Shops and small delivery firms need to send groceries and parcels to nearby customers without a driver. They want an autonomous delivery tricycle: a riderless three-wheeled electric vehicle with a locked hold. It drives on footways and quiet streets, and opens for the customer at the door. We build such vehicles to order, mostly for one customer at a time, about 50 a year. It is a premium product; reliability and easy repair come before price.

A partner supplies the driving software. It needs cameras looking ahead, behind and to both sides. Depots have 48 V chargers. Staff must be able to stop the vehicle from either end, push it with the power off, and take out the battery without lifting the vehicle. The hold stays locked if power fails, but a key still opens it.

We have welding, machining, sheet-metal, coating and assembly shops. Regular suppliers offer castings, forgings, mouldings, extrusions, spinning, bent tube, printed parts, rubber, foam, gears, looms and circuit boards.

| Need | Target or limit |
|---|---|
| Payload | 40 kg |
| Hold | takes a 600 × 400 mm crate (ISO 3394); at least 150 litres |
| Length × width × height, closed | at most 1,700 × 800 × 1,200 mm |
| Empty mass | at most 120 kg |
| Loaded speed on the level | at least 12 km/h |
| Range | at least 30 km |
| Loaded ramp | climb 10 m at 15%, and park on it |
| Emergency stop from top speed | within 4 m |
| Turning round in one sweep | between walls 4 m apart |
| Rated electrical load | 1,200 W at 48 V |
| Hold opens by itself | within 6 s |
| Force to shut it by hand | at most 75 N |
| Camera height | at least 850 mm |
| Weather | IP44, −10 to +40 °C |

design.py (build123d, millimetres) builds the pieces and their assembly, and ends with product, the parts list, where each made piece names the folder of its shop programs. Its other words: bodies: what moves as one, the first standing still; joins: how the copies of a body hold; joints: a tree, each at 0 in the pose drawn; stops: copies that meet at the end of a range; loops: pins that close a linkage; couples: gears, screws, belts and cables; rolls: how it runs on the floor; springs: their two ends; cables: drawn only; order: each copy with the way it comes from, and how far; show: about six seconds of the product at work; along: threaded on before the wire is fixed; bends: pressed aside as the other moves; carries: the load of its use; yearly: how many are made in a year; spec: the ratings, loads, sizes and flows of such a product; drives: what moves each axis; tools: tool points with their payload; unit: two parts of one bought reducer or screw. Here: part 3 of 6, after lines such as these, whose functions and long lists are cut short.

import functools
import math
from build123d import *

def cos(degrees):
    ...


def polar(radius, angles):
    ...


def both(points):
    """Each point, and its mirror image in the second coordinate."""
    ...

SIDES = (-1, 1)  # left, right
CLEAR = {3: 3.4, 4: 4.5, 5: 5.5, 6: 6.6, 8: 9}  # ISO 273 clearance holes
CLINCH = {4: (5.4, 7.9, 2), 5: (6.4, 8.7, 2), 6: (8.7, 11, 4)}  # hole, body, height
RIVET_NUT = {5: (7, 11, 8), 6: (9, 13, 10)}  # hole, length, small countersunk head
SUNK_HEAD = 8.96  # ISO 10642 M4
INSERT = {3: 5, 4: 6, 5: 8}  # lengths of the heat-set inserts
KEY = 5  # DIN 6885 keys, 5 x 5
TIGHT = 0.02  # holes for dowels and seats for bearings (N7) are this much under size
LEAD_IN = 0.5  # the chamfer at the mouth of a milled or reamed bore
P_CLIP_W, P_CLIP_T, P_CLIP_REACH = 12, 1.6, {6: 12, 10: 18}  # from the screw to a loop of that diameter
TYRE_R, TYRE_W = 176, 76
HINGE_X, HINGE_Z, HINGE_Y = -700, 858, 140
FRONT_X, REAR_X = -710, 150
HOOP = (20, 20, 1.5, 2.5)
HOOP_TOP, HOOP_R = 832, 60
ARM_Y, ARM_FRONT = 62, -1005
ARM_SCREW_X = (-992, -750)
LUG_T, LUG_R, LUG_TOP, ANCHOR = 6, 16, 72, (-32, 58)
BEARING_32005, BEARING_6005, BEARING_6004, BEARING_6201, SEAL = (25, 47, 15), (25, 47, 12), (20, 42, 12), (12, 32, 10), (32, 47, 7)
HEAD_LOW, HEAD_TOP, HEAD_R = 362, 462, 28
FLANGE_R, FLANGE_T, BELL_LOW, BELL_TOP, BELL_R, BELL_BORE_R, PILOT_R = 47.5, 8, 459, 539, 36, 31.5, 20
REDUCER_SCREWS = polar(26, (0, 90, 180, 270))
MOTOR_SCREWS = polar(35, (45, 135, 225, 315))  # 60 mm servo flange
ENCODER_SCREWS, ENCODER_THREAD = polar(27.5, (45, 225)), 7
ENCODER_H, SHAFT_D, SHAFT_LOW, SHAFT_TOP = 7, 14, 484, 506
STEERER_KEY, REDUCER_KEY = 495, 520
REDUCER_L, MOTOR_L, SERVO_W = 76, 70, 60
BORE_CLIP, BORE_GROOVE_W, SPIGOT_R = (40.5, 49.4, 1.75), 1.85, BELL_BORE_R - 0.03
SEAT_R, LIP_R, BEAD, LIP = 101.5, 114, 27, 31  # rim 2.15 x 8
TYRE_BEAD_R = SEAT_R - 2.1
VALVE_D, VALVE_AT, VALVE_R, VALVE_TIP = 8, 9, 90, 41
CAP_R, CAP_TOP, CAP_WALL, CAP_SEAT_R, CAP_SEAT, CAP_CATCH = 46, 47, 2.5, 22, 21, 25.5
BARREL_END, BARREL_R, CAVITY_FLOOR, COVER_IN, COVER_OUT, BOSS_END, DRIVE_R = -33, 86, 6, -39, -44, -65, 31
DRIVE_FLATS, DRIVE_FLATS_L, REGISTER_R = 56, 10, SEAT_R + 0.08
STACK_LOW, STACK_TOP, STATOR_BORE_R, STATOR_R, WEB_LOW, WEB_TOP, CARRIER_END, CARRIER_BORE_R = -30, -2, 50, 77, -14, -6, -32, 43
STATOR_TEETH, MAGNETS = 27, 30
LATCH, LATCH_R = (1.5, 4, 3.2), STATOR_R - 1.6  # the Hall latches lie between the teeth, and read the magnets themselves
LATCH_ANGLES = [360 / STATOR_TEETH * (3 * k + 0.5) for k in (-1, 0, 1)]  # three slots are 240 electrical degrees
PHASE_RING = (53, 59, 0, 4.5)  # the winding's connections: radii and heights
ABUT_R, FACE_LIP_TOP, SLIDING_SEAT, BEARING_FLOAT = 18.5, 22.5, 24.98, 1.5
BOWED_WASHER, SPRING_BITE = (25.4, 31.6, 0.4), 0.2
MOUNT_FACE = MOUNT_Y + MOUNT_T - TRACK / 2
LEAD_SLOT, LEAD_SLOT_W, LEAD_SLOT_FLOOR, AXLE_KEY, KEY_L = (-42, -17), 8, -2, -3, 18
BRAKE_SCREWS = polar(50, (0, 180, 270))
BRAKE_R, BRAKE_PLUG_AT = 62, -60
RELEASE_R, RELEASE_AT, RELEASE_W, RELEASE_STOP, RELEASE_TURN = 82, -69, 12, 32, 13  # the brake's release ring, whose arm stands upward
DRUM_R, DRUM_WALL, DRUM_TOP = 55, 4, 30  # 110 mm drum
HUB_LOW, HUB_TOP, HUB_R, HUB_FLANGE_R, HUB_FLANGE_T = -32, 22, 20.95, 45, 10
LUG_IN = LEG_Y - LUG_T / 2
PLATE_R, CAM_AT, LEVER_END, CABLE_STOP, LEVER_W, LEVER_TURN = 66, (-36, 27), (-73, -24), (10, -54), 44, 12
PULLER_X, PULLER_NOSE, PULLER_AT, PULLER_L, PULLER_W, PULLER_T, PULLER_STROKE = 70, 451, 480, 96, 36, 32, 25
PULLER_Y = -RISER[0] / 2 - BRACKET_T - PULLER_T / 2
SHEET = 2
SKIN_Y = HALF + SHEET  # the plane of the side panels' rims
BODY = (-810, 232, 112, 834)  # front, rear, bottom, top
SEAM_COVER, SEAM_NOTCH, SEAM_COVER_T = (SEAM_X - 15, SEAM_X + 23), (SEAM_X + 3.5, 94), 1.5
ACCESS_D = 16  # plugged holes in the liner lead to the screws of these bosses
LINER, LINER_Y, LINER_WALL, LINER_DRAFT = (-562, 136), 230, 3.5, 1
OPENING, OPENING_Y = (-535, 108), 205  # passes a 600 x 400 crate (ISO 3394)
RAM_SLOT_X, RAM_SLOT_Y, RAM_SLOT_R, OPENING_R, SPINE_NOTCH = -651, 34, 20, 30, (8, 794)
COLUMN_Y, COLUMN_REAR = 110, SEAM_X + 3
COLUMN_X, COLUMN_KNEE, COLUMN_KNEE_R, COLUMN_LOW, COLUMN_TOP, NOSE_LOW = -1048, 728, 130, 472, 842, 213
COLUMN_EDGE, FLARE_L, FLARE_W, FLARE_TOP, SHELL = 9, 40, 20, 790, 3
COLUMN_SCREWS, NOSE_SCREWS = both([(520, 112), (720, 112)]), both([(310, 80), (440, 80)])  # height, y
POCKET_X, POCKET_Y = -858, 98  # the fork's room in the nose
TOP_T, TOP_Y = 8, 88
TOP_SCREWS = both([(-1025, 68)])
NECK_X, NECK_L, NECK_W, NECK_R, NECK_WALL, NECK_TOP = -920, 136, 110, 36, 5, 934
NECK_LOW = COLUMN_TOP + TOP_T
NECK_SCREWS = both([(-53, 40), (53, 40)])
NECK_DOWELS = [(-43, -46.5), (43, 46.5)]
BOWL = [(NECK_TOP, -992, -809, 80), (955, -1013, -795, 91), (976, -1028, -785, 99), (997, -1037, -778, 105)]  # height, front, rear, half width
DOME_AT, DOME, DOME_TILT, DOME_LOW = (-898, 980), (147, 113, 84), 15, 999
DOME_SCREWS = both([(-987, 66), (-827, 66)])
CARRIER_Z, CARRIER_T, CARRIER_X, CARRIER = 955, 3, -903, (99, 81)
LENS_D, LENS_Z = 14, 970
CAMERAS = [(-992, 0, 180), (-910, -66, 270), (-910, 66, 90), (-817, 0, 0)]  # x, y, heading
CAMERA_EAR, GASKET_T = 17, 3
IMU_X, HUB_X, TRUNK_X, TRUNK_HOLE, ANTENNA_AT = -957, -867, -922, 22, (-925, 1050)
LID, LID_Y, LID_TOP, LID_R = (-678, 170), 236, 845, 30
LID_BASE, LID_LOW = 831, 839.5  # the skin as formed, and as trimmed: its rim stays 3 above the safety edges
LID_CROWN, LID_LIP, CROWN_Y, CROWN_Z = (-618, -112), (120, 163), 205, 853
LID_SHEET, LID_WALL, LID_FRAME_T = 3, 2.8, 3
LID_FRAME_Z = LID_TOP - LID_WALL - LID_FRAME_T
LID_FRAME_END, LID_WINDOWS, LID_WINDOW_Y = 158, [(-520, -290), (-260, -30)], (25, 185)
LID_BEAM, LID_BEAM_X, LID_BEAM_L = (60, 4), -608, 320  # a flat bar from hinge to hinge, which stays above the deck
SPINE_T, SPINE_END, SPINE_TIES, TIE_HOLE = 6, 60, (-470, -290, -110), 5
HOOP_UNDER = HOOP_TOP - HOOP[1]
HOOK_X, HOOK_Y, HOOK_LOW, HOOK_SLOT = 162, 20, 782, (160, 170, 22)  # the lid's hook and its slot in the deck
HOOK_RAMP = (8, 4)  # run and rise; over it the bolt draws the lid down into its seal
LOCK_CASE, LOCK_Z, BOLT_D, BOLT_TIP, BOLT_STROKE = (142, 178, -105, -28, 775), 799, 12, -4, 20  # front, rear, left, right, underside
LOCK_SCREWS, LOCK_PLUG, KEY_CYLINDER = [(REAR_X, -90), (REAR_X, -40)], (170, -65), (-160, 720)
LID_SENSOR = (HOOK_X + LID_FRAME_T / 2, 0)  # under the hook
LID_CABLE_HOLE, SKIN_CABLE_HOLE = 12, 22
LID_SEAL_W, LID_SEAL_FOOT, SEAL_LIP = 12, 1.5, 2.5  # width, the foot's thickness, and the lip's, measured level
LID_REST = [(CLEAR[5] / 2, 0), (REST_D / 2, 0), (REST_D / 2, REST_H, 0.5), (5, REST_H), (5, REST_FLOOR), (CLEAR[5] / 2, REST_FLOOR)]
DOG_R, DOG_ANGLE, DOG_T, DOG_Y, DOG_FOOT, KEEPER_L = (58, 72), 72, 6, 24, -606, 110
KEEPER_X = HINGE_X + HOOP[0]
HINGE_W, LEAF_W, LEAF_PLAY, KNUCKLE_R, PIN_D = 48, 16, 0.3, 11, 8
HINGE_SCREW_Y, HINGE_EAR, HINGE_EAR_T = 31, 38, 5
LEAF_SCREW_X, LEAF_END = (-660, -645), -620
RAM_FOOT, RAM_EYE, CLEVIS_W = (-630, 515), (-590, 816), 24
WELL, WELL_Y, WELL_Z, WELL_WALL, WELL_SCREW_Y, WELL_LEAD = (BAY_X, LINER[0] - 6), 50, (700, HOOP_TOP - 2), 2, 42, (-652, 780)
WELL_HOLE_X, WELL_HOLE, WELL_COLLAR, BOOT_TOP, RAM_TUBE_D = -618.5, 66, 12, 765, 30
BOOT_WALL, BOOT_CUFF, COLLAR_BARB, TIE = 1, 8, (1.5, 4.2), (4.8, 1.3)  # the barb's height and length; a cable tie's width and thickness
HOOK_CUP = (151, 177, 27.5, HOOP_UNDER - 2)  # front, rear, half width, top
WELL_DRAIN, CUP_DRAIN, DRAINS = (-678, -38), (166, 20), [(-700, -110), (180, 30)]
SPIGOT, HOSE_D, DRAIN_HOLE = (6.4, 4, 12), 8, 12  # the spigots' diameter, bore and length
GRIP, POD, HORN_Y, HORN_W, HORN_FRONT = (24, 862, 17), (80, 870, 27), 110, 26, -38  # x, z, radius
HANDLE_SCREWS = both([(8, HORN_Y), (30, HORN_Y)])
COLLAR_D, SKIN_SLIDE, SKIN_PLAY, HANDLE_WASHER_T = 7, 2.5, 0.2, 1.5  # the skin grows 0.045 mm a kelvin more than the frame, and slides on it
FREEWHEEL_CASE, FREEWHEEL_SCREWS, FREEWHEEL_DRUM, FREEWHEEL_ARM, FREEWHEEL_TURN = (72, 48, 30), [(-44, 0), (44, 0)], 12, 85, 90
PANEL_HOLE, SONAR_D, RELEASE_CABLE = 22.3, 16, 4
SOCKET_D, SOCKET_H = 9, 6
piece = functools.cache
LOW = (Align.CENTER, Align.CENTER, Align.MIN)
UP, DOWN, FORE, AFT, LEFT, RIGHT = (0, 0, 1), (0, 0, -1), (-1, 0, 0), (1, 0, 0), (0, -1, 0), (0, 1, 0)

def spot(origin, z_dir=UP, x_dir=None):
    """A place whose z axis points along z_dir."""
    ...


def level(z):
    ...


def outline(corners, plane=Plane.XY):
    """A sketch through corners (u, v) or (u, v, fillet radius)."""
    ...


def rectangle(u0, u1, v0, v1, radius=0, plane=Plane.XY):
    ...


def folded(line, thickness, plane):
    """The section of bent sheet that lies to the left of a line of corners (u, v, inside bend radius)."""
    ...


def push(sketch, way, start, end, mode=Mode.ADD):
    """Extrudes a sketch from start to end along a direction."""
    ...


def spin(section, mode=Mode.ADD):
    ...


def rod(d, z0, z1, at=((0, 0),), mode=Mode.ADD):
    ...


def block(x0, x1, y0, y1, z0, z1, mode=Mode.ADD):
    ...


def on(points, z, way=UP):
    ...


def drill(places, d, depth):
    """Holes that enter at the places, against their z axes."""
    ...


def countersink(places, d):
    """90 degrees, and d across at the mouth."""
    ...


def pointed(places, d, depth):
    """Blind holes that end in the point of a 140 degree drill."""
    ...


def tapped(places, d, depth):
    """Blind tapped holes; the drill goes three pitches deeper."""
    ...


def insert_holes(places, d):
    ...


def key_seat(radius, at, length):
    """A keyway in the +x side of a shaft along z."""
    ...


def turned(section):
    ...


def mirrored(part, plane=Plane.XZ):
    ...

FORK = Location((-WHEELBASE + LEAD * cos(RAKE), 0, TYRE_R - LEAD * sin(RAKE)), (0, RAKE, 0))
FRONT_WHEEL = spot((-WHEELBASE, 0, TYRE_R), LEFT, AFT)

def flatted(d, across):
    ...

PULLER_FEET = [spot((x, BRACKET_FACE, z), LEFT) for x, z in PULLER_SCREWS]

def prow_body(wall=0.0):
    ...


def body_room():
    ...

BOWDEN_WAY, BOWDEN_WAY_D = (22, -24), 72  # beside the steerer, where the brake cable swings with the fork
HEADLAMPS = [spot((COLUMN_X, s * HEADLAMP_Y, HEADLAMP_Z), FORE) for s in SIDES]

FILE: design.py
@piece
def make_left_column():
    with BuildPart() as p:
        add(prow_body())
        split(bisect_by=level(COLUMN_LOW))
        with BuildSketch() as flare:
            with BuildLine():
                TangentArc((BODY[0] - FLARE_L, -COLUMN_Y), (BODY[0], -COLUMN_Y - FLARE_W), tangent=(1, 0))
                Polyline((BODY[0], -COLUMN_Y - FLARE_W), (BODY[0] + 10, -COLUMN_Y - FLARE_W), (BODY[0] + 10, 2 - COLUMN_Y), (BODY[0] - FLARE_L, 2 - COLUMN_Y), (BODY[0] - FLARE_L, -COLUMN_Y))
            make_face()
        push(flare.sketch, UP, COLUMN_LOW, FLARE_TOP)
        add(split(prow_body(SHELL), level(COLUMN_LOW + SHELL), mode=Mode.PRIVATE), mode=Mode.SUBTRACT)
        # Bosses, the headlamp's hole, and the ways for steerer and brake cable
        for z, y in COLUMN_SCREWS[::2]:
            block(BODY[0] - 16, BODY[0], 1 - COLUMN_Y, y + 9, z - 10, z + 10)
        x, y = TOP_SCREWS[0]
        block(COLUMN_X + 1, x + 7, y - 7, y + 7, COLUMN_TOP - 12, COLUMN_TOP)
        push(body_room(), LEFT, -SKIN_Y, SKIN_Y, Mode.SUBTRACT)
        drill([FORK * Pos(0, 0, BELL_LOW - 30)], 2 * HEAD_R + 8, 140)
        drill([FORK * Pos(*BOWDEN_WAY, BELL_LOW - 30)], BOWDEN_WAY_D, 140)
        drill(HEADLAMPS[:1], PANEL_HOLE, SHELL)
        insert_holes([spot((BODY[0], y, z), AFT) for z, y in COLUMN_SCREWS[::2]], 5)
        insert_holes(on(TOP_SCREWS[:1], COLUMN_TOP), 4)
        split(bisect_by=Plane.XZ.offset(0.15))
    return p.part


@piece
def make_right_column():
    return mirrored(make_left_column())


@piece
def make_nose():
    top = COLUMN_LOW - 0.5
    with BuildPart() as room:
        add(prow_body(SHELL))
        block(POCKET_X + SHELL, 0, -COLUMN_Y, COLUMN_Y, NOSE_LOW + 30, top - SHELL, Mode.INTERSECT)
    with BuildPart() as p:
        add(prow_body())
        block(COLUMN_X, BODY[0], -SKIN_Y, SKIN_Y, NOSE_LOW + 4, top, Mode.INTERSECT)
        add(room.part, mode=Mode.SUBTRACT)
        # The fork's pocket and four bosses
        push(rectangle(COLUMN_X, POCKET_X, -POCKET_Y, POCKET_Y, 10), UP, NOSE_LOW, COLUMN_LOW, Mode.SUBTRACT)
        for z, y in NOSE_SCREWS:
            block(BODY[0] - 16, BODY[0], *sorted((y * 0.9, math.copysign(COLUMN_Y - 1, y))), z - 8, z + 8)
        insert_holes([spot((BODY[0], y, z), AFT) for z, y in NOSE_SCREWS], 5)
    return p.part


ARM_SCREWS = both([(x, ARM_Y) for x in ARM_SCREW_X])


def round_neck(points):
    return [(NECK_X + x, y) for x, y in points]


TOP_HOLES = [(round_neck(NECK_SCREWS), CLEAR[6]), (round_neck(NECK_DOWELS), 4.1), (ARM_SCREWS, CLEAR[5]), (TOP_SCREWS, CLEAR[4]), ([(NECK_X, 0)], 60)]

@piece
def make_top_plate():
    with BuildPart() as p:
        push(rectangle(COLUMN_X + 4, COLUMN_REAR, -TOP_Y, TOP_Y, 10), UP, COLUMN_TOP, NECK_LOW)
        for points, d in TOP_HOLES:
            drill(on(points, NECK_LOW), d, TOP_T)
    return p.part


def neck_outline():
    return rectangle(-NECK_L / 2, NECK_L / 2, -NECK_W / 2, NECK_W / 2, NECK_R)


def neck_room():
    with BuildSketch() as s:
        SlotOverall(NECK_L - 2 * NECK_WALL, NECK_W - 2 * NECK_WALL)
    return s.sketch


NECK_H, NECK_THREAD, DOWEL_DEEP = NECK_TOP - NECK_LOW, 14, 7


@piece
def make_neck():
    with BuildPart() as p:
        push(neck_outline(), UP, 0, NECK_H)
        push(neck_room(), UP, 0, NECK_H, Mode.SUBTRACT)
        tapped(on(NECK_SCREWS, 0, DOWN), 6, NECK_THREAD)
        tapped(on(NECK_SCREWS, NECK_H), 5, NECK_THREAD)
        pointed(on(NECK_DOWELS, 0, DOWN), 4 - TIGHT, DOWEL_DEEP)
    return p.part


def oval(z, front, rear, half, inset=0.0):
    with BuildSketch(level(z)) as s:
        with Locations(((front + rear) / 2, 0)):
            Ellipse((rear - front) / 2 - inset, half - inset)
    return s.sketch


CAMERA_PLACES = [Location((x, y, CARRIER_Z + CARRIER_T), (0, 0, heading)) for x, y, heading in CAMERAS]


@piece
def make_head_bowl():
    rim = BOWL[-1][0]
    with BuildPart() as outer:
        loft([oval(*row) for row in BOWL])
    with BuildPart() as room:
        loft([oval(*row, 1.2 * SHELL) for row in BOWL])
        split(bisect_by=level(NECK_TOP + SHELL))
        rod(16, NECK_TOP, CARRIER_Z, round_neck(NECK_SCREWS), Mode.SUBTRACT)
        rod(12, NECK_TOP, rim, DOME_SCREWS, Mode.SUBTRACT)
    with BuildPart() as p:
        add(outer.part)
        add(room.part, mode=Mode.SUBTRACT)
        drill(on(round_neck(NECK_SCREWS), CARRIER_Z), CLEAR[5], CARRIER_Z - NECK_TOP)
        drill(on([(TRUNK_X, 0)], CARRIER_Z), 2 * TRUNK_HOLE, CARRIER_Z - NECK_TOP)
        drill(on(DOME_SCREWS, rim), CLEAR[3], 10)
        drill(on(DOME_SCREWS, rim - 5), 7, rim - NECK_TOP)
        drill([at * spot((45, 0, LENS_Z - CARRIER_Z - CARRIER_T), AFT) for at in CAMERA_PLACES], LENS_D + 0.6, 35)
    return p.part


@piece
def dome(wall=0.0):
    with BuildPart() as p:
        Sphere(1, rotation=(0, 0, 90))
        scale(by=tuple(r - wall for r in DOME))
    return Location((DOME_AT[0], 0, DOME_AT[1]), (0, DOME_TILT, 0)) * p.part


@piece
def make_sensor_cap():
    _, front, rear, half = BOWL[-1]
    with BuildPart() as room:
        add(dome(SHELL))
        split(bisect_by=level(DOME_LOW + SHELL))
        extrude(oval(DOME_LOW - 1, front, rear, half, 10), amount=SHELL + 2)
        rod(10, DOME_LOW - 2, DOME_LOW + 90, DOME_SCREWS, Mode.SUBTRACT)
        rod(34, ANTENNA_AT[1], ANTENNA_AT[1] + 30, [(ANTENNA_AT[0], 0)], Mode.SUBTRACT)  # the antenna's pad
    with BuildPart() as p:
        add(dome())
        split(bisect_by=level(DOME_LOW))
        add(room.part, mode=Mode.SUBTRACT)
        rod(8, BOWL[-1][0], DOME_LOW + 1, DOME_SCREWS)
        insert_holes(on(DOME_SCREWS, BOWL[-1][0], DOWN), 3)
    return p.part


@piece
def make_head_gasket():
    """Foam, squeezed from 3 to 2 mm"""
    with BuildPart() as p:
        extrude(oval(*BOWL[-1], 0.2), amount=GASKET_T)
        extrude(oval(*BOWL[-1], 5), amount=GASKET_T, mode=Mode.SUBTRACT)
    return p.part


CAMERA_SCREWS = [tuple((at * Pos(-5, s * CAMERA_EAR, 0)).position)[:2] for at in CAMERA_PLACES for s in SIDES]
HEAD_UNIT_SCREWS = both([(IMU_X, 20), (HUB_X - 22, 20)])


@piece
def make_sensor_carrier():
    top = CARRIER_Z + CARRIER_T
    with BuildPart() as p:
        push(rectangle(CARRIER_X - CARRIER[0], CARRIER_X + CARRIER[0], -CARRIER[1], CARRIER[1], CARRIER[1] - 1), UP, CARRIER_Z, top)
        drill(on(DOME_SCREWS, top), 22, CARRIER_T)
        drill(on(round_neck(NECK_SCREWS), top), CLEAR[5], CARRIER_T)
        drill(on([(TRUNK_X, 0)], top), TRUNK_HOLE, CARRIER_T)
        drill(on(CAMERA_SCREWS, top), 3, CARRIER_T)
        drill(on(HEAD_UNIT_SCREWS, top), CLEAR[4], CARRIER_T)
    return p.part


# ================================================================ the lid
def swell(x0, x1, half, z0, z1, corner, slope, wall):
    """A low mound with sloping sides and rounded edges."""
    inset = wall / cos(slope)
    with BuildPart() as p:
        extrude(rectangle(x0 + inset, x1 - inset, inset - half, half - inset, corner - inset, level(z0)), amount=z1 - wall - z0, taper=slope)
        fillet(p.edges().group_by(Axis.Z)[-1], 4 - wall)
    return p.part


@piece
def lid_body(wall=0.0):
    with BuildPart() as p:
        add(swell(LID[0] - 2, LID[1] + 2, LID_Y + 2, LID_BASE, LID_TOP, LID_R, 18, wall))
        add(swell(*LID_CROWN, CROWN_Y, LID_TOP - 5, CROWN_Z, LID_R, 55, wall))
        add(swell(*LID_LIP, CROWN_Y, LID_TOP - 5, CROWN_Z - 1, 20, 35, wall))
    return p.part


LEAF_SCREWS = both([(x, HINGE_Y) for x in LEAF_SCREW_X])
LID_HOLES = [(LEAF_SCREWS, CLEAR[4]), (HANDLE_SCREWS, CLEAR[5]), ([(POD[0], 0)], SKIN_CABLE_HOLE)]


@piece
def make_lid_skin():
    with BuildPart() as p:
        add(lid_body())
        add(lid_body(LID_WALL), mode=Mode.SUBTRACT)
        split(bisect_by=level(LID_LOW))
        for points, d in LID_HOLES:
            drill(on(points, LID_TOP), d, LID_WALL)
    return p.part


@piece
def make_lid_frame():
    """The skin is clamped to it at the hinges only, and slides in the handle's slots; the hook at its tail takes the lock's bolt"""
    top, seat, (run, rise) = LID_FRAME_Z + LID_FRAME_T, LOCK_Z - BOLT_D / 2 - 0.3, HOOK_RAMP
    notch = [(-HOOK_Y - run, seat - 2 * rise), (run - HOOK_Y, seat), (BOLT_TIP + 3, seat, 2), (BOLT_TIP + 3, seat + BOLT_D + 3, 2), (-HOOK_Y - run, seat + BOLT_D + 3)]
    with BuildPart() as p:
        push(rectangle(LID[0] + 8, LID_FRAME_END, 8 - LID_Y, LID_Y - 8, LID_R - 8), UP, LID_FRAME_Z, top)
        push(folded([(LID_FRAME_END - 10, LID_FRAME_Z), (HOOK_X, LID_FRAME_Z, LID_FRAME_T), (HOOK_X, HOOK_LOW)], LID_FRAME_T, Plane.XZ), LEFT, -HOOK_Y, HOOK_Y)
        push(outline(notch, Plane.YZ), AFT, HOOK_X, HOOK_X + LID_FRAME_T, Mode.SUBTRACT)
        for x0, x1 in LID_WINDOWS:
            for s in SIDES:
                push(rectangle(x0, x1, *sorted(s * y for y in LID_WINDOW_Y), 30), UP, LID_FRAME_Z, top, Mode.SUBTRACT)
        with BuildSketch(level(LID_FRAME_Z)):
            with Locations(HANDLE_SCREWS):
                SlotCenterToCenter(2 * SKIN_SLIDE, COLLAR_D + 0.4)
        extrude(amount=LID_FRAME_T, mode=Mode.SUBTRACT)
        drill(on([(POD[0], 0)], top), LID_CABLE_HOLE, LID_FRAME_T)
        drill(on(LEAF_SCREWS, top), CLEAR[4], LID_FRAME_T)
        countersink(on(LEAF_SCREWS, LID_FRAME_Z, DOWN), SUNK_HEAD)
    return p.part


@piece
def make_lid_beam():
    with BuildPart() as p:
        Box(LID_BEAM_L, *LID_BEAM)
    return p.part


SPINE_EYE = spot((RAM_EYE[0], -SPINE_T / 2, RAM_EYE[1]), LEFT)
TIE_HOLES = [spot((x, -SPINE_T / 2, LID_FRAME_Z - 8), LEFT) for x in SPINE_TIES]


@piece
def make_lid_spine():
    """The actuator lifts the lid by it, and the switch's lead is tied along it"""
    (x, z), front, back, step = RAM_EYE, LID_BEAM_X - LID_BEAM[0] / 2 + 10, LID_BEAM_X + LID_BEAM[0] / 2, LID_FRAME_Z - LID_BEAM[1]
    corners = [(back, LID_FRAME_Z), (back, step), (front, step), (front, step - 5, 3), (x - 16, z + 8, 5), (x - 10, z - 10, 9), (x + 30, z - 10, 30), (SPINE_END, LID_FRAME_Z - 8, 5), (SPINE_END, LID_FRAME_Z)]
    with BuildPart() as p:
        extrude(outline(corners, Plane.XZ), amount=SPINE_T / 2, both=True)
        drill([SPINE_EYE], PIN_D, SPINE_T)
        drill(TIE_HOLES, TIE_HOLE, SPINE_T)
    return p.part


def seal_line(more, z):
    """A line round the loading opening and the actuator's slot, so much outside them, at height z."""
    return rectangle(RAM_SLOT_X - more, OPENING[1] + more, -OPENING_Y - more, OPENING_Y + more, OPENING_R + more, level(z))


@piece
def make_lid_seal():
    """A soft EPDM lip on a foot, drawn under the shut lid, which bends it from 8 to 5.2 mm with 25 N. It leans outward, so that splashes press it to the lid"""
    low, top, outer = BODY[3], LID_FRAME_Z, LID_SEAL_W + 1
    with BuildPart() as p:
        loft([seal_line(1 + SEAL_LIP, low), seal_line(outer, top)], ruled=True)
        push(seal_line(outer, low), UP, 0, LID_SEAL_FOOT)
        loft([seal_line(1, low), seal_line(outer - SEAL_LIP, top)], ruled=True, mode=Mode.SUBTRACT)
    return p.part


@piece
def make_lid_rest():
    return turned(LID_REST)


@piece
def make_lid_dog():
    """Its foot is welded to the lid's beam and frame"""
    (inner, outer), beam_x, beam_z = DOG_R, LID_BEAM_X - LID_BEAM[0] / 2, LID_FRAME_Z - LID_BEAM[1]
    tip_x, tip_z = polar(2 * outer, [-DOG_ANGLE])[0]
    with BuildSketch(Plane.XZ) as s:
        with Locations((HINGE_X, HINGE_Z)):
            Circle(outer)
        add(outline([(beam_x, beam_z), (DOG_FOOT, beam_z), (DOG_FOOT, beam_z - 5), (beam_x - 12, beam_z - 28)]))
        with Locations((HINGE_X, HINGE_Z)):
            Circle(inner, mode=Mode.SUBTRACT)
        below_lid = [(HINGE_X, HINGE_Z), (HINGE_X + tip_x, HINGE_Z + tip_z), (DOG_FOOT, HINGE_Z + tip_z), (DOG_FOOT, beam_z), (beam_x - 0.5, beam_z), (beam_x - 0.5, LID_FRAME_Z), (HINGE_X + KNUCKLE_R, LID_FRAME_Z)]
        add(outline(below_lid), mode=Mode.INTERSECT)
    with BuildPart() as p:
        extrude(s.sketch, amount=DOG_T / 2, both=True)
    return p.part


WELL_SCREWS = [spot((KEEPER_X + HOOP[0] / 2 + SHELL, s * WELL_SCREW_Y, HOOP_TOP - HOOP[1] / 2), AFT) for s in SIDES]
WELL_GROMMET = spot((WELL_LEAD[0], WELL_Y, WELL_LEAD[1]), RIGHT)


@piece
def make_actuator_well():
    """Catches the rain that falls through the actuator's slot while the lid is up. It hangs on the dogs' keeper"""
    (front, rear), (low, top), step, wall = WELL, WELL_Z, KEEPER_X + HOOP[0] / 2, WELL_WALL
    with BuildPart() as p:
        push(rectangle(front, rear, -WELL_Y, WELL_Y, 6), UP, low, top)
        push(rectangle(front + wall, rear - wall, wall - WELL_Y, WELL_Y - wall, 6 - wall), UP, low + wall, top, Mode.SUBTRACT)
        block(front, step, -WELL_Y, WELL_Y, HOOP_UNDER - 1, top, Mode.SUBTRACT)
        for s in SIDES:
            block(step, step + SHELL, *sorted((s * RAM_SLOT_Y, s * WELL_Y)), HOOP_UNDER - 6, top)
        drill(WELL_SCREWS, CLEAR[5], SHELL)
        # Notches for the lid's spine, and for the actuator's pin
        block(rear - wall, rear, -20, 20, RAM_EYE[1] - 14, top, Mode.SUBTRACT)
        block(RAM_EYE[0] - 7, RAM_EYE[0] + 7, -WELL_Y, WELL_Y, RAM_EYE[1] - 7, top, Mode.SUBTRACT)
        # The collar for the boot, the drain, and the way of the lid switch's lead
        rod(WELL_HOLE + 2 * wall, low, low + WELL_COLLAR, [(WELL_HOLE_X, 0)])
        collar_barb(WELL_HOLE + 2 * wall)
        rod(WELL_HOLE, low, low + WELL_COLLAR, [(WELL_HOLE_X, 0)], Mode.SUBTRACT)
        drain_spigot(WELL_DRAIN, low, wall)
        drill([WELL_GROMMET], LID_CABLE_HOLE, wall)
    return p.part


def collar_barb(d, skin=0, mode=Mode.ADD):
    """At the top of the well's collar, of diameter d; a skin over it is so much longer at each end."""
    rise, length = COLLAR_BARB
    with Locations((WELL_HOLE_X, 0, WELL_Z[0] + WELL_COLLAR - length - skin)):
        Cone(d / 2 + rise, d / 2, length + 2 * skin, align=LOW, mode=mode)


def drain_spigot(at, low, wall):
    """Under a floor, for a hose with a bore of 6."""
    rod(SPIGOT[0], low - SPIGOT[2], low, [at])
    rod(SPIGOT[1], low - SPIGOT[2], low + wall, [at], Mode.SUBTRACT)


@piece
def make_hook_cup():
    """Catches what drips through the hook's slot. The lid's sensor clamps it to the sensor plate"""
    (front, rear, half, top), low, wall = HOOK_CUP, LOCK_CASE[4], WELL_WALL
    with BuildPart() as p:
        push(rectangle(front, rear, -half, half, 4), UP, low, top)
        push(rectangle(front + wall, rear - wall, wall - half, half - wall, 4 - wall), UP, low + wall, top, Mode.SUBTRACT)
        with BuildSketch(Plane.XZ):
            with Locations((LID_SENSOR[0], top)):
                SlotCenterToCenter(2 * (top - LOCK_Z), BOLT_D + 1, rotation=90)
        extrude(amount=half, mode=Mode.SUBTRACT)
        drill(on([LID_SENSOR], low + wall), 12.4, wall)
        drain_spigot(CUP_DRAIN, low, wall)
    return p.part


@piece
def make_sensor_plate():
    """Held by the lock's screws, it carries the lid's sensor"""
    front, rear, left, right, low = LOCK_CASE
    corners = [(front, left + 5), (REAR_X + 10, left + 5), (REAR_X + 10, LOCK_PLUG[1] + 15), (rear, right), (rear, 14), (front, 14)]
    with BuildPart() as p:
        push(outline([(*c, 4) for c in corners]), UP, low - SHEET, low)
        drill(on(LOCK_SCREWS, low), CLEAR[5], SHEET)
        drill(on([LID_SENSOR], low), 12.4, SHEET)
    return p.part


HINGE_FOOT, LEAF_THREAD = BODY[3] + SEAM_COVER_T - HINGE_Z, 7.5
LEAF_HOLES = [spot((x - HINGE_X, LID_TOP - HINGE_Z, 0), LEFT) for x in LEAF_SCREW_X]


def hinge_base_outline():
    return outline([(-KNUCKLE_R, HINGE_FOOT), (KNUCKLE_R, HINGE_FOOT), (KNUCKLE_R, KNUCKLE_R, KNUCKLE_R - 1), (-KNUCKLE_R, KNUCKLE_R, KNUCKLE_R - 1)])


@piece
def make_hinge_base():
    """The hinge pieces lie with their pin along z."""
    with BuildPart() as p:
        extrude(hinge_base_outline(), amount=HINGE_W / 2, both=True)
        block(-KNUCKLE_R, KNUCKLE_R, -KNUCKLE_R - 3, KNUCKLE_R, -LEAF_W / 2 - LEAF_PLAY, LEAF_W / 2 + LEAF_PLAY, Mode.SUBTRACT)
        drill(on([(0, 0)], HINGE_W / 2), PIN_D, HINGE_W)
        block(-KNUCKLE_R, KNUCKLE_R, HINGE_FOOT, HINGE_FOOT + HINGE_EAR_T, -HINGE_EAR, HINGE_EAR)
        drill([spot((0, HINGE_FOOT, s * HINGE_SCREW_Y), LEFT) for s in SIDES], CLEAR[5], HINGE_EAR_T)
    return p.part


def hinge_leaf_outline():
    low, end = LID_TOP - HINGE_Z, LEAF_END - HINGE_X
    return outline([(-10, low, 9), (end, low), (end, low + 1.5), (end - 22, 1, 30), (20, 10, 30), (-10, 10, 9)])


@piece
def make_hinge_leaf():
    with BuildPart() as p:
        extrude(hinge_leaf_outline(), amount=LEAF_W / 2, both=True)
        drill(on([(0, 0)], LEAF_W / 2), PIN_D + 2 - TIGHT, LEAF_W)
        countersink(on([(0, 0)], LEAF_W / 2), PIN_D + 2 + 2 * LEAD_IN)
        tapped(LEAF_HOLES, 4, LEAF_THREAD)
    return p.part


def pin_section(grip):
    """A headed pin; the groove takes a DIN 6799 clip, size 6."""
    return [(0, 2.5), (0, -grip - 3.5), (PIN_D / 2 - 0.025, -grip - 3.5, 0.5), (PIN_D / 2 - 0.025, 0), (6, 0), (6, 2.5, 0.5)]


CLIP_PLAY, CLIP_GROOVE = 0.45, 0.9


def clevis_pin(grip):
    with BuildPart() as p:
        spin(pin_section(grip))
        spin([(3, -grip - CLIP_PLAY), (5, -grip - CLIP_PLAY), (5, -grip - CLIP_PLAY - CLIP_GROOVE), (3, -grip - CLIP_PLAY - CLIP_GROOVE)], Mode.SUBTRACT)
    return p.part


@piece
def make_long_pin():
    return clevis_pin(HINGE_W)


@piece
def make_short_pin():
    return clevis_pin(CLEVIS_W)


POD_TOP = POD[1] + POD[2] - 2


@piece
def make_lid_handle():
    """Two horns, and grips that sweep back to the pod of the release switch."""
    x, z, r = GRIP
    with BuildPart() as p:
        horn = outline([(HORN_FRONT, LID_TOP), (x + r + 4, LID_TOP), (x + r, z + r, r - 3), (x - 10, z + r, r), (x - 30, LID_TOP + 12, 60), (HORN_FRONT, LID_TOP + 2)], Plane.XZ)
        for s in SIDES:
            push(horn, (0, s, 0), HORN_Y - HORN_W / 2, HORN_Y + HORN_W / 2)
        with BuildPart() as pod:
            with Locations(spot((POD[0], 0, POD[1]), LEFT)):
                Cylinder(POD[2], 84)
            fillet(pod.edges().filter_by(GeomType.CIRCLE), 9)
        for s in SIDES:
            a, b = Vector(x + 1, s * (HORN_Y - 3), z + 2), Vector(POD[0] - 4, s * 22, POD[1] + 6)
            with Locations(spot(a, b - a)):
                Cylinder(12, (b - a).length, align=LOW)
        rod(34, LID_TOP, LID_TOP + 8, [(POD[0], 0)])  # a collar that closes the pod against the lid
        block(HORN_FRONT - 1, LID[1], -LID_Y, LID_Y, LID_TOP, POD_TOP, Mode.INTERSECT)
        rod(26, LID_TOP, POD_TOP - SHELL, [(POD[0], 0)], Mode.SUBTRACT)
        drill(on([(POD[0], 0)], POD_TOP), 6.3, SHELL)
        insert_holes(on(HANDLE_SCREWS, LID_TOP, DOWN), 5)
    return p.part


@piece
def make_hub_cap():
    """A dome on six sprung fingers, whose barbs snap 0.7 into the wheel and are ramped to let go."""
    with BuildPart() as p:
        with BuildSketch(Plane.XZ):
            with BuildLine():
                TangentArc((0, CAP_TOP), (CAP_R, BEAD + 3), tangent=(1, 0))
                Polyline((CAP_R, BEAD + 3), (CAP_R, BEAD), (CAP_R - 2 * CAP_WALL, BEAD), (CAP_R - 2 * CAP_WALL, BEAD + 3))
                TangentArc((0, CAP_TOP - CAP_WALL), (CAP_R - 2 * CAP_WALL, BEAD + 3), tangent=(1, 0))
                Line((0, CAP_TOP - CAP_WALL), (0, CAP_TOP))
            make_face()
        revolve(axis=Axis.Z)
        r, catch, root = CAP_SEAT_R - 0.15, CAP_CATCH, CAP_TOP - 5
        finger = outline([(r - 2.2, FACE_LIP_TOP + 0.3), (r - 0.4, FACE_LIP_TOP + 0.3), (r + 0.85, catch - 1.1), (r + 0.85, catch - 0.8), (r, catch), (r, root), (r - 2.2, root)], Plane.XZ)
        for angle in range(0, 360, 60):
            revolve(Rot(0, 0, angle) * finger, Axis.Z, 30)
    return p.part


# ================================================================ standard parts
KEY_SIZE = {3: 2.5, 4: 3, 5: 4, 6: 5, 8: 6, 10: 8}


def hexagon(across, z0, z1, mode=Mode.ADD):
    with BuildSketch(level(z0)) as s:
        RegularPolygon(across / 2, 6, major_radius=False)
    extrude(s.sketch, amount=z1 - z0, mode=mode)


@piece
def cap_screw(d, length):
    """ISO 4762"""
    head = {3: 5.5, 4: 7, 5: 8.5, 6: 10, 8: 13, 10: 16}[d]
    with BuildPart() as p:
        spin([(0, -length), (d / 2, -length, 0.5), (d / 2, 0), (head / 2, 0), (head / 2, d, d / 10), (0, d)])
        hexagon(KEY_SIZE[d], 0.45 * d, d, Mode.SUBTRACT)
    return p.part


@piece
def button_screw(d, length):
    """ISO 7380"""
    head, key = {3: (5.7, 2), 4: (7.6, 2.5), 5: (9.5, 3), 6: (10.5, 4)}[d]
    with BuildPart() as p:
        spin([(0, -length), (d / 2, -length, 0.5), (d / 2, 0), (head / 2, 0), (head / 2, 0.08 * d), (0.45 * head, 0.22 * d), (0.62 * key, 0.55 * d), (0, 0.55 * d)])
        hexagon(key, 0.22 * d, d, Mode.SUBTRACT)
    return p.part


@piece
def sunk_screw(d, length):
    """ISO 10642"""
    with BuildPart() as p:
        spin([(0, -length), (d / 2, -length, 0.5), (d / 2, (d - SUNK_HEAD) / 2), (SUNK_HEAD / 2, 0), (0, 0)])
        hexagon(2.5, -1.5, 0, Mode.SUBTRACT)
    return p.part


@piece
def set_screw(d, length):
    """ISO 4026"""
    with BuildPart() as p:
        spin([(0, -length), (d / 2, -length, 0.6), (d / 2, 0), (0, 0)])
        hexagon(d / 2, -2.3, 0, Mode.SUBTRACT)
    return p.part


@piece
def nut(d, across, high, collar=0):
    """Hexagon nuts; the collar holds the nylon ring of ISO 10511."""
    with BuildPart() as p:
        hexagon(across, 0, high)
        spin([(0, 0), (across / 2, 0), (0.58 * across, 0.06 * across), (0.58 * across, high - 0.06 * across), (across / 2, high), (0, high)], Mode.INTERSECT)
        if collar:
            spin([(0, high), (0.47 * across, high), (0.4 * across, high + collar), (0, high + collar)])
        rod(d, 0, high + collar, mode=Mode.SUBTRACT)
    return p.part


@piece
def sleeve(bore, d, high, low=0):
    """Washers, rings, bushes and inserts."""
    return turned([(bore / 2, low), (d / 2, low), (d / 2, high), (bore / 2, high)])


def insert(d):
    return sleeve(d, d + 1, 0, -INSERT[d])


@piece
def rivet_nut(d):
    hole, length, head = RIVET_NUT[d]
    return turned([(d / 2, -length), (hole / 2, -length), (hole / 2, (hole - head) / 2), (head / 2, 0), (d / 2, 0)])


@piece
def clinch_nut(d):
    hole, body, high = CLINCH[d]
    return turned([(d / 2, -0.9), (hole / 2, -0.9), (hole / 2, 0), (body / 2, 0), (body / 2, high), (d / 2, high)])


@piece
def dowel(d, length):
    """ISO 2338"""
    return turned([(0, 0), (d / 2, 0, d / 10), (d / 2, length, d / 10), (0, length)])


@piece
def shaft_key():
    """DIN 6885 A, 5 x 5 x 18, on its seat at x = 0."""
    with BuildPart() as p:
        with BuildSketch(Plane.YZ):
            SlotOverall(KEY_L, KEY, rotation=90)
        extrude(amount=KEY)
    return p.part


@piece
def e_clip():
    """DIN 6799, size 6"""
    with BuildPart() as p:
        rod(12, 0, 0.7)
        rod(6, 0, 0.7, mode=Mode.SUBTRACT)
        block(0, 7, -2.6, 2.6, 0, 0.7, Mode.SUBTRACT)
    return p.part


@piece
def bowed_washer():
    """Drawn as fitted, and a little into the ring that it presses."""
    bore, d, thick = BOWED_WASHER
    bow = BEARING_FLOAT + SPRING_BITE - thick
    radius = (d * d / 4 + bow * bow) / (2 * bow)
    with BuildPart() as p:
        with BuildSketch(Plane.XZ):
            with Locations((0, bow - radius)):
                Circle(radius + thick)
                Circle(radius, mode=Mode.SUBTRACT)
        extrude(amount=d, both=True)
        rod(d, -1, 2 * BEARING_FLOAT, mode=Mode.INTERSECT)
        rod(bore, -1, 2 * BEARING_FLOAT, mode=Mode.SUBTRACT)
    return p.part


@piece
def bore_clip():
    """For a 47 mm bore. Its lugs lie within its round inner edge, clear of a bearing's cage."""
    bore, d, thick = BORE_CLIP
    with BuildPart() as p:
        rod(d, 0, thick)
        rod(bore, 0, thick, mode=Mode.SUBTRACT)
        block(0, d, -5, 5, 0, thick, Mode.SUBTRACT)
        drill(on(polar((bore + d) / 4 - 0.5, (-19, 19)), thick), 2, thick)
    return p.part


def inner_ring(size):
    bore, d, width = size
    return sleeve(bore, bore + 0.32 * (d - bore), width)


def outer_ring(size):
    bore, d, width = size
    return sleeve(bore + 0.32 * (d - bore) + 0.5, d, width)


@piece
def taper_cone():
    """The inner ring and rollers of a 32005, large end down."""
    bore, _, width = BEARING_32005
    return turned([(bore / 2, 0), (18, 0), (18, 2), (21, 3.5), (18.3, width), (bore / 2, width)])


@piece
def taper_cup():
    _, d, width = BEARING_32005
    return turned([(21.25, 3.5), (d / 2, 3.5), (d / 2, width, 0.5), (18.55, width)])


@piece
def make_hinge_bush():
    return turned([((PIN_D + 0.03) / 2, -LEAF_W / 2), (PIN_D / 2 + 1, -LEAF_W / 2, 0.4), (PIN_D / 2 + 1, LEAF_W / 2, 0.4), ((PIN_D + 0.03) / 2, LEAF_W / 2)])


def clip_loop(d):
    """Where a P-clip holds its cables; they run along y."""
    return P_CLIP_REACH[d], 0, d / 2 + P_CLIP_T


@piece
def p_clip(d, screw):
    x, _, z = clip_loop(d)
    with BuildPart() as p:
        with BuildSketch(Plane.XZ):
            add(rectangle(-P_CLIP_W / 2, x, 0, P_CLIP_T))
            with Locations((x, z)):
                Circle(z)
                Circle(d / 2, mode=Mode.SUBTRACT)
        extrude(amount=P_CLIP_W / 2, both=True)
        drill(on([(0, 0)], P_CLIP_T), CLEAR[screw], P_CLIP_T)
    return p.part


@piece
def lip_seal(bore, d, width):
    """DIN 3760 A"""
    r, R = bore / 2, d / 2
    return turned([(r, 0.55 * width), (r + 0.25 * (R - r), 0), (R, 0), (R, width), (R - 0.25 * (R - r), width), (R - 0.25 * (R - r), 0.25 * width), (r + 0.45 * (R - r), 0.25 * width), (r + 0.2 * (R - r), 0.8 * width), (r, 0.8 * width)])


@piece
def grommet(hole, wall, thick=3):
    r = hole / 2
    return turned([(r - thick, -wall - 2), (r + 1, -wall - 2), (r + 1, -wall), (r, -wall), (r, 0), (r + 3, 0), (r + 3, 2), (r - thick, 2)])


@piece
def make_liner_plug():
    r, low = ACCESS_D / 2, -LINER_WALL - 2
    return turned([(0, 0), (r - 1.5, 0), (r - 1.5, low), (r + 0.6, low, 0.5), (r + 0.6, -LINER_WALL), (r, -LINER_WALL), (r, 0), (r + 3, 0), (r + 3, 2, 1), (0, 2)])


@piece
def make_liner_washer():
    """Its collar takes the screw's pull, so that the liner can't creep loose."""
    return turned([(3.2, -LINER_WALL), (4.25, -LINER_WALL), (4.25, 0), (11, 0), (11, 2), (3.2, 2)])


@piece
def make_handle_washer():
    """Its collar is longer than the lid's frame is thick, so that it slides in its slot."""
    grip = LID_FRAME_T + SKIN_PLAY
    return turned([(2.6, -grip), (COLLAR_D / 2, -grip), (COLLAR_D / 2, 0), (7, 0), (7, HANDLE_WASHER_T), (2.6, HANDLE_WASHER_T)])


# ================================================================ bought units
@piece
def make_tyre():
    """3.00-8, with four grooves round the tread."""
    with BuildPart() as p:
        outer = [(TYRE_BEAD_R, BEAD, 3.2), (LIP_R + 1, BEAD), (LIP_R + 6, BEAD + 7, 6), (146, TYRE_W / 2 + 1, 40), (172, TYRE_W / 2 - 4, 16)]
        inner = [(TYRE_BEAD_R, BEAD - 8), (LIP_R + 4, BEAD - 6, 10), (146, TYRE_W / 2 - 5, 22), (TYRE_R - 10, BEAD - 4, 12)]
        flip = lambda corners: [(c[0], -c[1], *c[2:]) for c in corners[::-1]]
        revolve(outline(outer + [(TYRE_R, 8, 60), (TYRE_R, -8, 60)] + flip(outer) + flip(inner[::-1]) + inner[::-1], Plane.XZ), Axis.Z)
        for z, floor in both([(9, 3.5), (22, 6)]):
            z *= math.copysign(1, floor)
            spin([(TYRE_R - abs(floor), z - 1.2), (TYRE_R + 1, z - 2), (TYRE_R + 1, z + 2), (TYRE_R - abs(floor), z + 1.2)], Mode.SUBTRACT)
    return p.part


@piece
def make_valve():
    return turned([(0, 0), (VALVE_D / 2, 0), (VALVE_D / 2, -9), (3, -13), (3, -17), (3.8, -17), (3.8, -24, 1), (0, -24)])


@piece
def make_bent_valve():
    """TR87. It points outward through a window, and stands 14 proud of the spokes for the pump's chuck."""
    tip = VALVE_TIP - VALVE_AT
    with BuildPart() as p:
        with Locations(spot((SEAT_R - VALVE_R - 0.1, 0, 0), FORE)):
            Cylinder(VALVE_D / 2, 8, align=LOW)
            Cylinder(3.2, SEAT_R - VALVE_R + 3, align=LOW)
        spin([(0, 0), (2.8, 0), (2.8, tip - 9), (3.8, tip - 9), (3.8, tip, 1), (0, tip)])
    return p.part


LATCHES = [Rot(0, 0, angle) * Pos(LATCH_R + LATCH[0] / 2, 0, STACK_LOW + 1) for angle in LATCH_ANGLES]


@piece
def make_hall_latch():
    with BuildPart() as p:
        Box(*LATCH, align=LOW)
    return p.part


@piece
def make_stator_core():
    """Laminations with 27 teeth, notched for the Hall latches."""
    with BuildPart() as p:
        with BuildSketch(level(STACK_LOW)):
            with PolarLocations(STATOR_R, STATOR_TEETH):
                Rectangle(STATOR_R - STATOR_BORE_R - 2, 7, align=(Align.MAX, Align.CENTER))
                Rectangle(3, 14.5, align=(Align.MAX, Align.CENTER))
            Circle(STATOR_BORE_R + 6)
            Circle(STATOR_BORE_R, mode=Mode.SUBTRACT)
        extrude(amount=STACK_TOP - STACK_LOW)
        for angle in LATCH_ANGLES:
            push(Rot(0, 0, angle) * rectangle(LATCH_R, STATOR_R + 1, -LATCH[1] / 2 - 0.1, LATCH[1] / 2 + 0.1), UP, STACK_LOW, STACK_TOP, Mode.SUBTRACT)
    return p.part


@piece
def make_stator_winding():
    stack, (inner, outer, low, top) = STACK_TOP - STACK_LOW, PHASE_RING
    with BuildPart() as p:
        with Locations((0, 0, STACK_LOW + stack / 2)):
            with PolarLocations(STATOR_BORE_R + 15, STATOR_TEETH):
                Box(16, 12.4, stack + 10)
                Box(16, 7, stack, mode=Mode.SUBTRACT)
        spin([(inner, low), (outer, low), (outer, top), (inner, top)])
    return p.part


@piece
def make_magnet_ring():
    with BuildPart() as p:
        with BuildSketch(level(STACK_LOW)):
            Circle(BARREL_R - 0.03)
            Circle(STATOR_R + 4, mode=Mode.SUBTRACT)
            with PolarLocations(STATOR_R + 1, MAGNETS):
                Rectangle(4, 14, align=(Align.MIN, Align.CENTER))
        extrude(amount=STACK_TOP - STACK_LOW)
    return p.part


DISC_LOW, DISC_TOP = BOSS_END + 1, BOSS_END + 7
BRAKE_PLUG = spot((0, BRAKE_R, BRAKE_PLUG_AT), RIGHT)


@piece
def make_brake_magnet():
    """Coil, springs, armature and counter plate. Socket and cable stops stand on top, inside the body; with the wheel off, the brake drops out downward."""
    with BuildPart() as p:
        spin([(17, MOUNT_FACE), (BRAKE_R, MOUNT_FACE, 1), (BRAKE_R, DISC_TOP + 4, 1), (DRIVE_R + 2, DISC_TOP + 4), (DRIVE_R + 2, DISC_TOP + 0.2), (BRAKE_R - 7, DISC_TOP + 0.2), (BRAKE_R - 7, DISC_LOW - 0.2),
              (DRIVE_R + 2, DISC_LOW - 0.2), (DRIVE_R + 2, BOSS_END - 2), (17, BOSS_END - 2)])
        spin([(BRAKE_R - 6.1, RELEASE_AT - 2.1), (BRAKE_R, RELEASE_AT - 2.1), (BRAKE_R, RELEASE_AT + 2.1), (BRAKE_R - 6.1, RELEASE_AT + 2.1)], Mode.SUBTRACT)
        for s in SIDES:
            x0, x1 = sorted((s * RELEASE_STOP, s * (RELEASE_STOP + 4)))
            block(x0, x1, BRAKE_R - 14, RELEASE_R + 6, RELEASE_AT - 8, RELEASE_AT - 3)
            block(x0, x1, RELEASE_R - 6, RELEASE_R + 6, RELEASE_AT - 3, RELEASE_AT + 5)
            drill([spot((x1, RELEASE_R, RELEASE_AT), AFT)], RELEASE_CABLE + 0.4, 4)
        with Locations(BRAKE_PLUG * Pos(0, 0, -1)):
            Cylinder(SOCKET_D / 2, SOCKET_H + 1, align=LOW)
        drill(on(BRAKE_SCREWS, MOUNT_FACE, DOWN), 6, 14)
    return p.part


@piece
def make_brake_release():
    """Turned either way, the ring's ball ramps lift the armature."""
    with BuildPart() as p:
        with BuildSketch(level(RELEASE_AT - 2)):
            Circle(BRAKE_R)
            add(rectangle(-RELEASE_W / 2, RELEASE_W / 2, 0, RELEASE_R + 6, 3))
            Circle(BRAKE_R - 6, mode=Mode.SUBTRACT)
        extrude(amount=4)
    return p.part


# Where the cables of the left, front and right brakes leave the freewheel lever's drum, and the way that they run
RELEASES = [spot((0, k * (FREEWHEEL_DRUM + RELEASE_CABLE / 2), z), (-k, 0, 0)) for k, z in ((1, -10), (1, -20), (-1, -15))]
FREEWHEEL_PLUG = spot((22, 0, -FREEWHEEL_CASE[2]), DOWN)

@piece
def make_freewheel_case():
    length, width, deep = FREEWHEEL_CASE
    with BuildPart() as p:
        push(rectangle(-length / 2, length / 2, -width / 2, width / 2, 4), UP, -deep, 0)
        push(rectangle(-length / 2 - 16, length / 2 + 16, -width / 2 - 4, width / 2 + 4, 6), UP, 0, FOOT_T)
        rod(2 * (FREEWHEEL_DRUM + RELEASE_CABLE) + 1, 3.9 - deep, -3.9, mode=Mode.SUBTRACT)
        drill(on([(0, 0)], FOOT_T), 10.1, 8)
        drill([at * Pos(0, 0, length / 2) for at in RELEASES], RELEASE_CABLE + 0.4, length / 2)
        drill(on(FREEWHEEL_SCREWS, FOOT_T), CLEAR[4], FOOT_T)
        with Locations(FREEWHEEL_PLUG):
            Cylinder(SOCKET_D / 2, SOCKET_H, align=LOW)
    return p.part


@piece
def make_freewheel_lever():
    """A quarter turn winds in 19 mm of the three cables, with about 35 N at its tip."""
    with BuildPart() as p:
        rod(2 * FREEWHEEL_DRUM, 4 - FREEWHEEL_CASE[2], -4)
        rod(10, -4, 12)
        push(outline([(-12, -12, 10), (12, -12, 10), (8, FREEWHEEL_ARM, 7), (-8, FREEWHEEL_ARM, 7)]), UP, 12, 22)
    return p.part


@piece
def make_brake_disc():
    with BuildPart() as p:
        rod(2 * BRAKE_R - 16, DISC_LOW, DISC_TOP)
        push(flatted(2 * DRIVE_R + 0.3, DRIVE_FLATS + 0.2), UP, DISC_LOW, DISC_TOP, Mode.SUBTRACT)
    return p.part


BRAKE_ANCHOR = tuple((FRONT_WHEEL.inverse() * FORK * Pos(ANCHOR[0], 0, ANCHOR[1])).position)[:2]
PULL_WAY = (Vector(CABLE_STOP) - Vector(LEVER_END)).normalized()


@piece
def make_brake_plate():
    """Back plate and shoes of the front drum brake."""
    with BuildPart() as p:
        spin([(0, DRUM_TOP + 1), (PLATE_R, DRUM_TOP + 1), (PLATE_R, DRUM_TOP + 5, 2), (30, DRUM_TOP + 8), (12, DRUM_TOP + 10), (12, LUG_IN, 1), (0, LUG_IN)])
        rod(18, HUB_TOP, DRUM_TOP + 2)
        rod(17, DRUM_TOP + 2, LUG_IN, [BRAKE_ANCHOR])
        rod(20, DRUM_TOP + 2, LEVER_W - 2.3, [CAM_AT])
        cam = math.degrees(math.atan2(CAM_AT[1], CAM_AT[0]))
        for start in (cam + 15, cam + 195):
            revolve(Rot(0, 0, start) * rectangle(DRUM_R - 11, DRUM_R - 0.4, 9, DRUM_TOP + 2, plane=Plane.XZ), Axis.Z, 150)
        stop = spot((*CABLE_STOP, LEVER_W), PULL_WAY)
        with Locations(stop):
            Box(16, 16, 10, rotation=(0, 0, 0))
        rod(12, DRUM_TOP + 2, LEVER_W - 6, [CABLE_STOP])
        drill([stop * Pos(0, 0, 6)], 6, 12)
        rod(12.1, HUB_TOP, LUG_IN, mode=Mode.SUBTRACT)
        rod(12.2, 9, LEVER_W, [CAM_AT], Mode.SUBTRACT)
        drill(on([BRAKE_ANCHOR], LUG_IN), 8, 18)
    return p.part


@piece
def make_brake_lever():
    """Cam, lever, pull rod and adjuster."""
    end = Vector(*LEVER_END, LEVER_W)
    with BuildPart() as p:
        with BuildSketch(level(LEVER_W - 2)):
            SlotCenterPoint((Vector(CAM_AT) + Vector(LEVER_END)) / 2, LEVER_END, 14)
            with Locations(CAM_AT):
                Circle(11)
        extrude(amount=4)
        rod(12, 14, LEVER_W + 4, [CAM_AT])
        with Locations(spot(end - PULL_WAY * 28, PULL_WAY)):
            Cylinder(3, 82, align=LOW)
        with Locations(spot(end - PULL_WAY * 20, PULL_WAY)):
            Cylinder(5.5, 14, align=LOW)
    return p.part


PULLER_RELEASE, PULLER_PLUG = (spot((PULLER_X + PULLER_W / 2, PULLER_Y, PULLER_AT + up), AFT) for up in (20, 44))
PULLER_ROD = (PULLER_NOSE + 4, PULLER_NOSE + 52)


@piece
def make_puller_case():
    """Its spring puts the brake on with 40 N m, two thirds of what the tyre grips; its motor meters the brake and holds it off."""
    with BuildPart() as p:
        push(Pos(PULLER_X, PULLER_Y) * rectangle(-PULLER_W / 2, PULLER_W / 2, -PULLER_T / 2, PULLER_T / 2, 4), UP, PULLER_AT, PULLER_AT + PULLER_L)
        rod(16, PULLER_NOSE, PULLER_AT, [(PULLER_X, PULLER_Y)])
        rod(8.2, PULLER_NOSE, PULLER_ROD[1] + 1 + PULLER_STROKE, [(PULLER_X, PULLER_Y)], Mode.SUBTRACT)
        drill([at * Pos(0, 0, PULLER_T) for at in PULLER_FEET], CLEAR[5], PULLER_T)
        with Locations(PULLER_PLUG, PULLER_RELEASE):
            Cylinder(SOCKET_D / 2, SOCKET_H, align=LOW)
    return p.part


@piece
def make_puller_rod():
    with BuildPart() as p:
        rod(8, *PULLER_ROD, [(PULLER_X, PULLER_Y)])
    return p.part


ENCODER_PLUG = polar(25.5, [10])[0]


@piece
def make_encoder_head():
    with BuildPart() as p:
        spin([(22, HEAD_TOP), (BELL_BORE_R - 0.7, HEAD_TOP), (BELL_BORE_R - 0.7, HEAD_TOP + 6), (22, HEAD_TOP + 6)])
        rod(6, HEAD_TOP + 6, HEAD_TOP + 9, [ENCODER_PLUG])
        drill(on(ENCODER_SCREWS, HEAD_TOP + 6), CLEAR[3], 6)
    return p.part


@piece
def make_encoder_ring():
    return turned([(12.52, HEAD_TOP), (16, HEAD_TOP), (16, HEAD_TOP + 1), (21.5, HEAD_TOP + 1), (21.5, HEAD_TOP + ENCODER_H), (12.52, HEAD_TOP + ENCODER_H)])


MOTOR_LOW = BELL_TOP + REDUCER_L
COLLAR_R, COLLAR_SCREW = 19, spot((12.5, -4, MOTOR_LOW - 11), LEFT)
MOTOR_PLUGS = [spot((SERVO_W / 2, y, MOTOR_LOW + 36), AFT) for y in (-9, 9)]


def servo_square(z0, z1):
    push(rectangle(-SERVO_W / 2, SERVO_W / 2, -SERVO_W / 2, SERVO_W / 2, 4), UP, z0, z1)


@piece
def make_reducer_case():
    with BuildPart() as p:
        rod(2 * PILOT_R, BELL_TOP - 3, BELL_TOP)
        rod(SERVO_W, BELL_TOP, MOTOR_LOW - 22)
        servo_square(MOTOR_LOW - 22, MOTOR_LOW)
        spin([(0, BELL_TOP - 3), (8.6, BELL_TOP - 3), (8.6, BELL_TOP + 12), (22, BELL_TOP + 12), (22, MOTOR_LOW - 27), (COLLAR_R + 0.05, MOTOR_LOW - 27), (COLLAR_R + 0.05, MOTOR_LOW - 3.5), (25, MOTOR_LOW - 3.5), (25, MOTOR_LOW), (0, MOTOR_LOW)], Mode.SUBTRACT)
        drill(on(REDUCER_SCREWS, BELL_TOP, DOWN), 5, 10)
        drill(on(MOTOR_SCREWS, MOTOR_LOW), 4, 10)
        drill([COLLAR_SCREW * Pos(0, 0, SERVO_W / 2)], 9, SERVO_W / 2)
    return p.part


@piece
def make_reducer_output():
    with BuildPart() as p:
        spin([(0, SHAFT_TOP + 2), (SHAFT_D / 2 - 0.01, SHAFT_TOP + 2, 0.5), (SHAFT_D / 2 - 0.01, BELL_TOP - 5), (8.55, BELL_TOP - 5), (8.55, BELL_TOP + 12.1), (21.5, BELL_TOP + 12.1), (21.5, BELL_TOP + 30), (0, BELL_TOP + 30)])
        key_seat(SHAFT_D / 2, REDUCER_KEY, KEY_L)
    return p.part
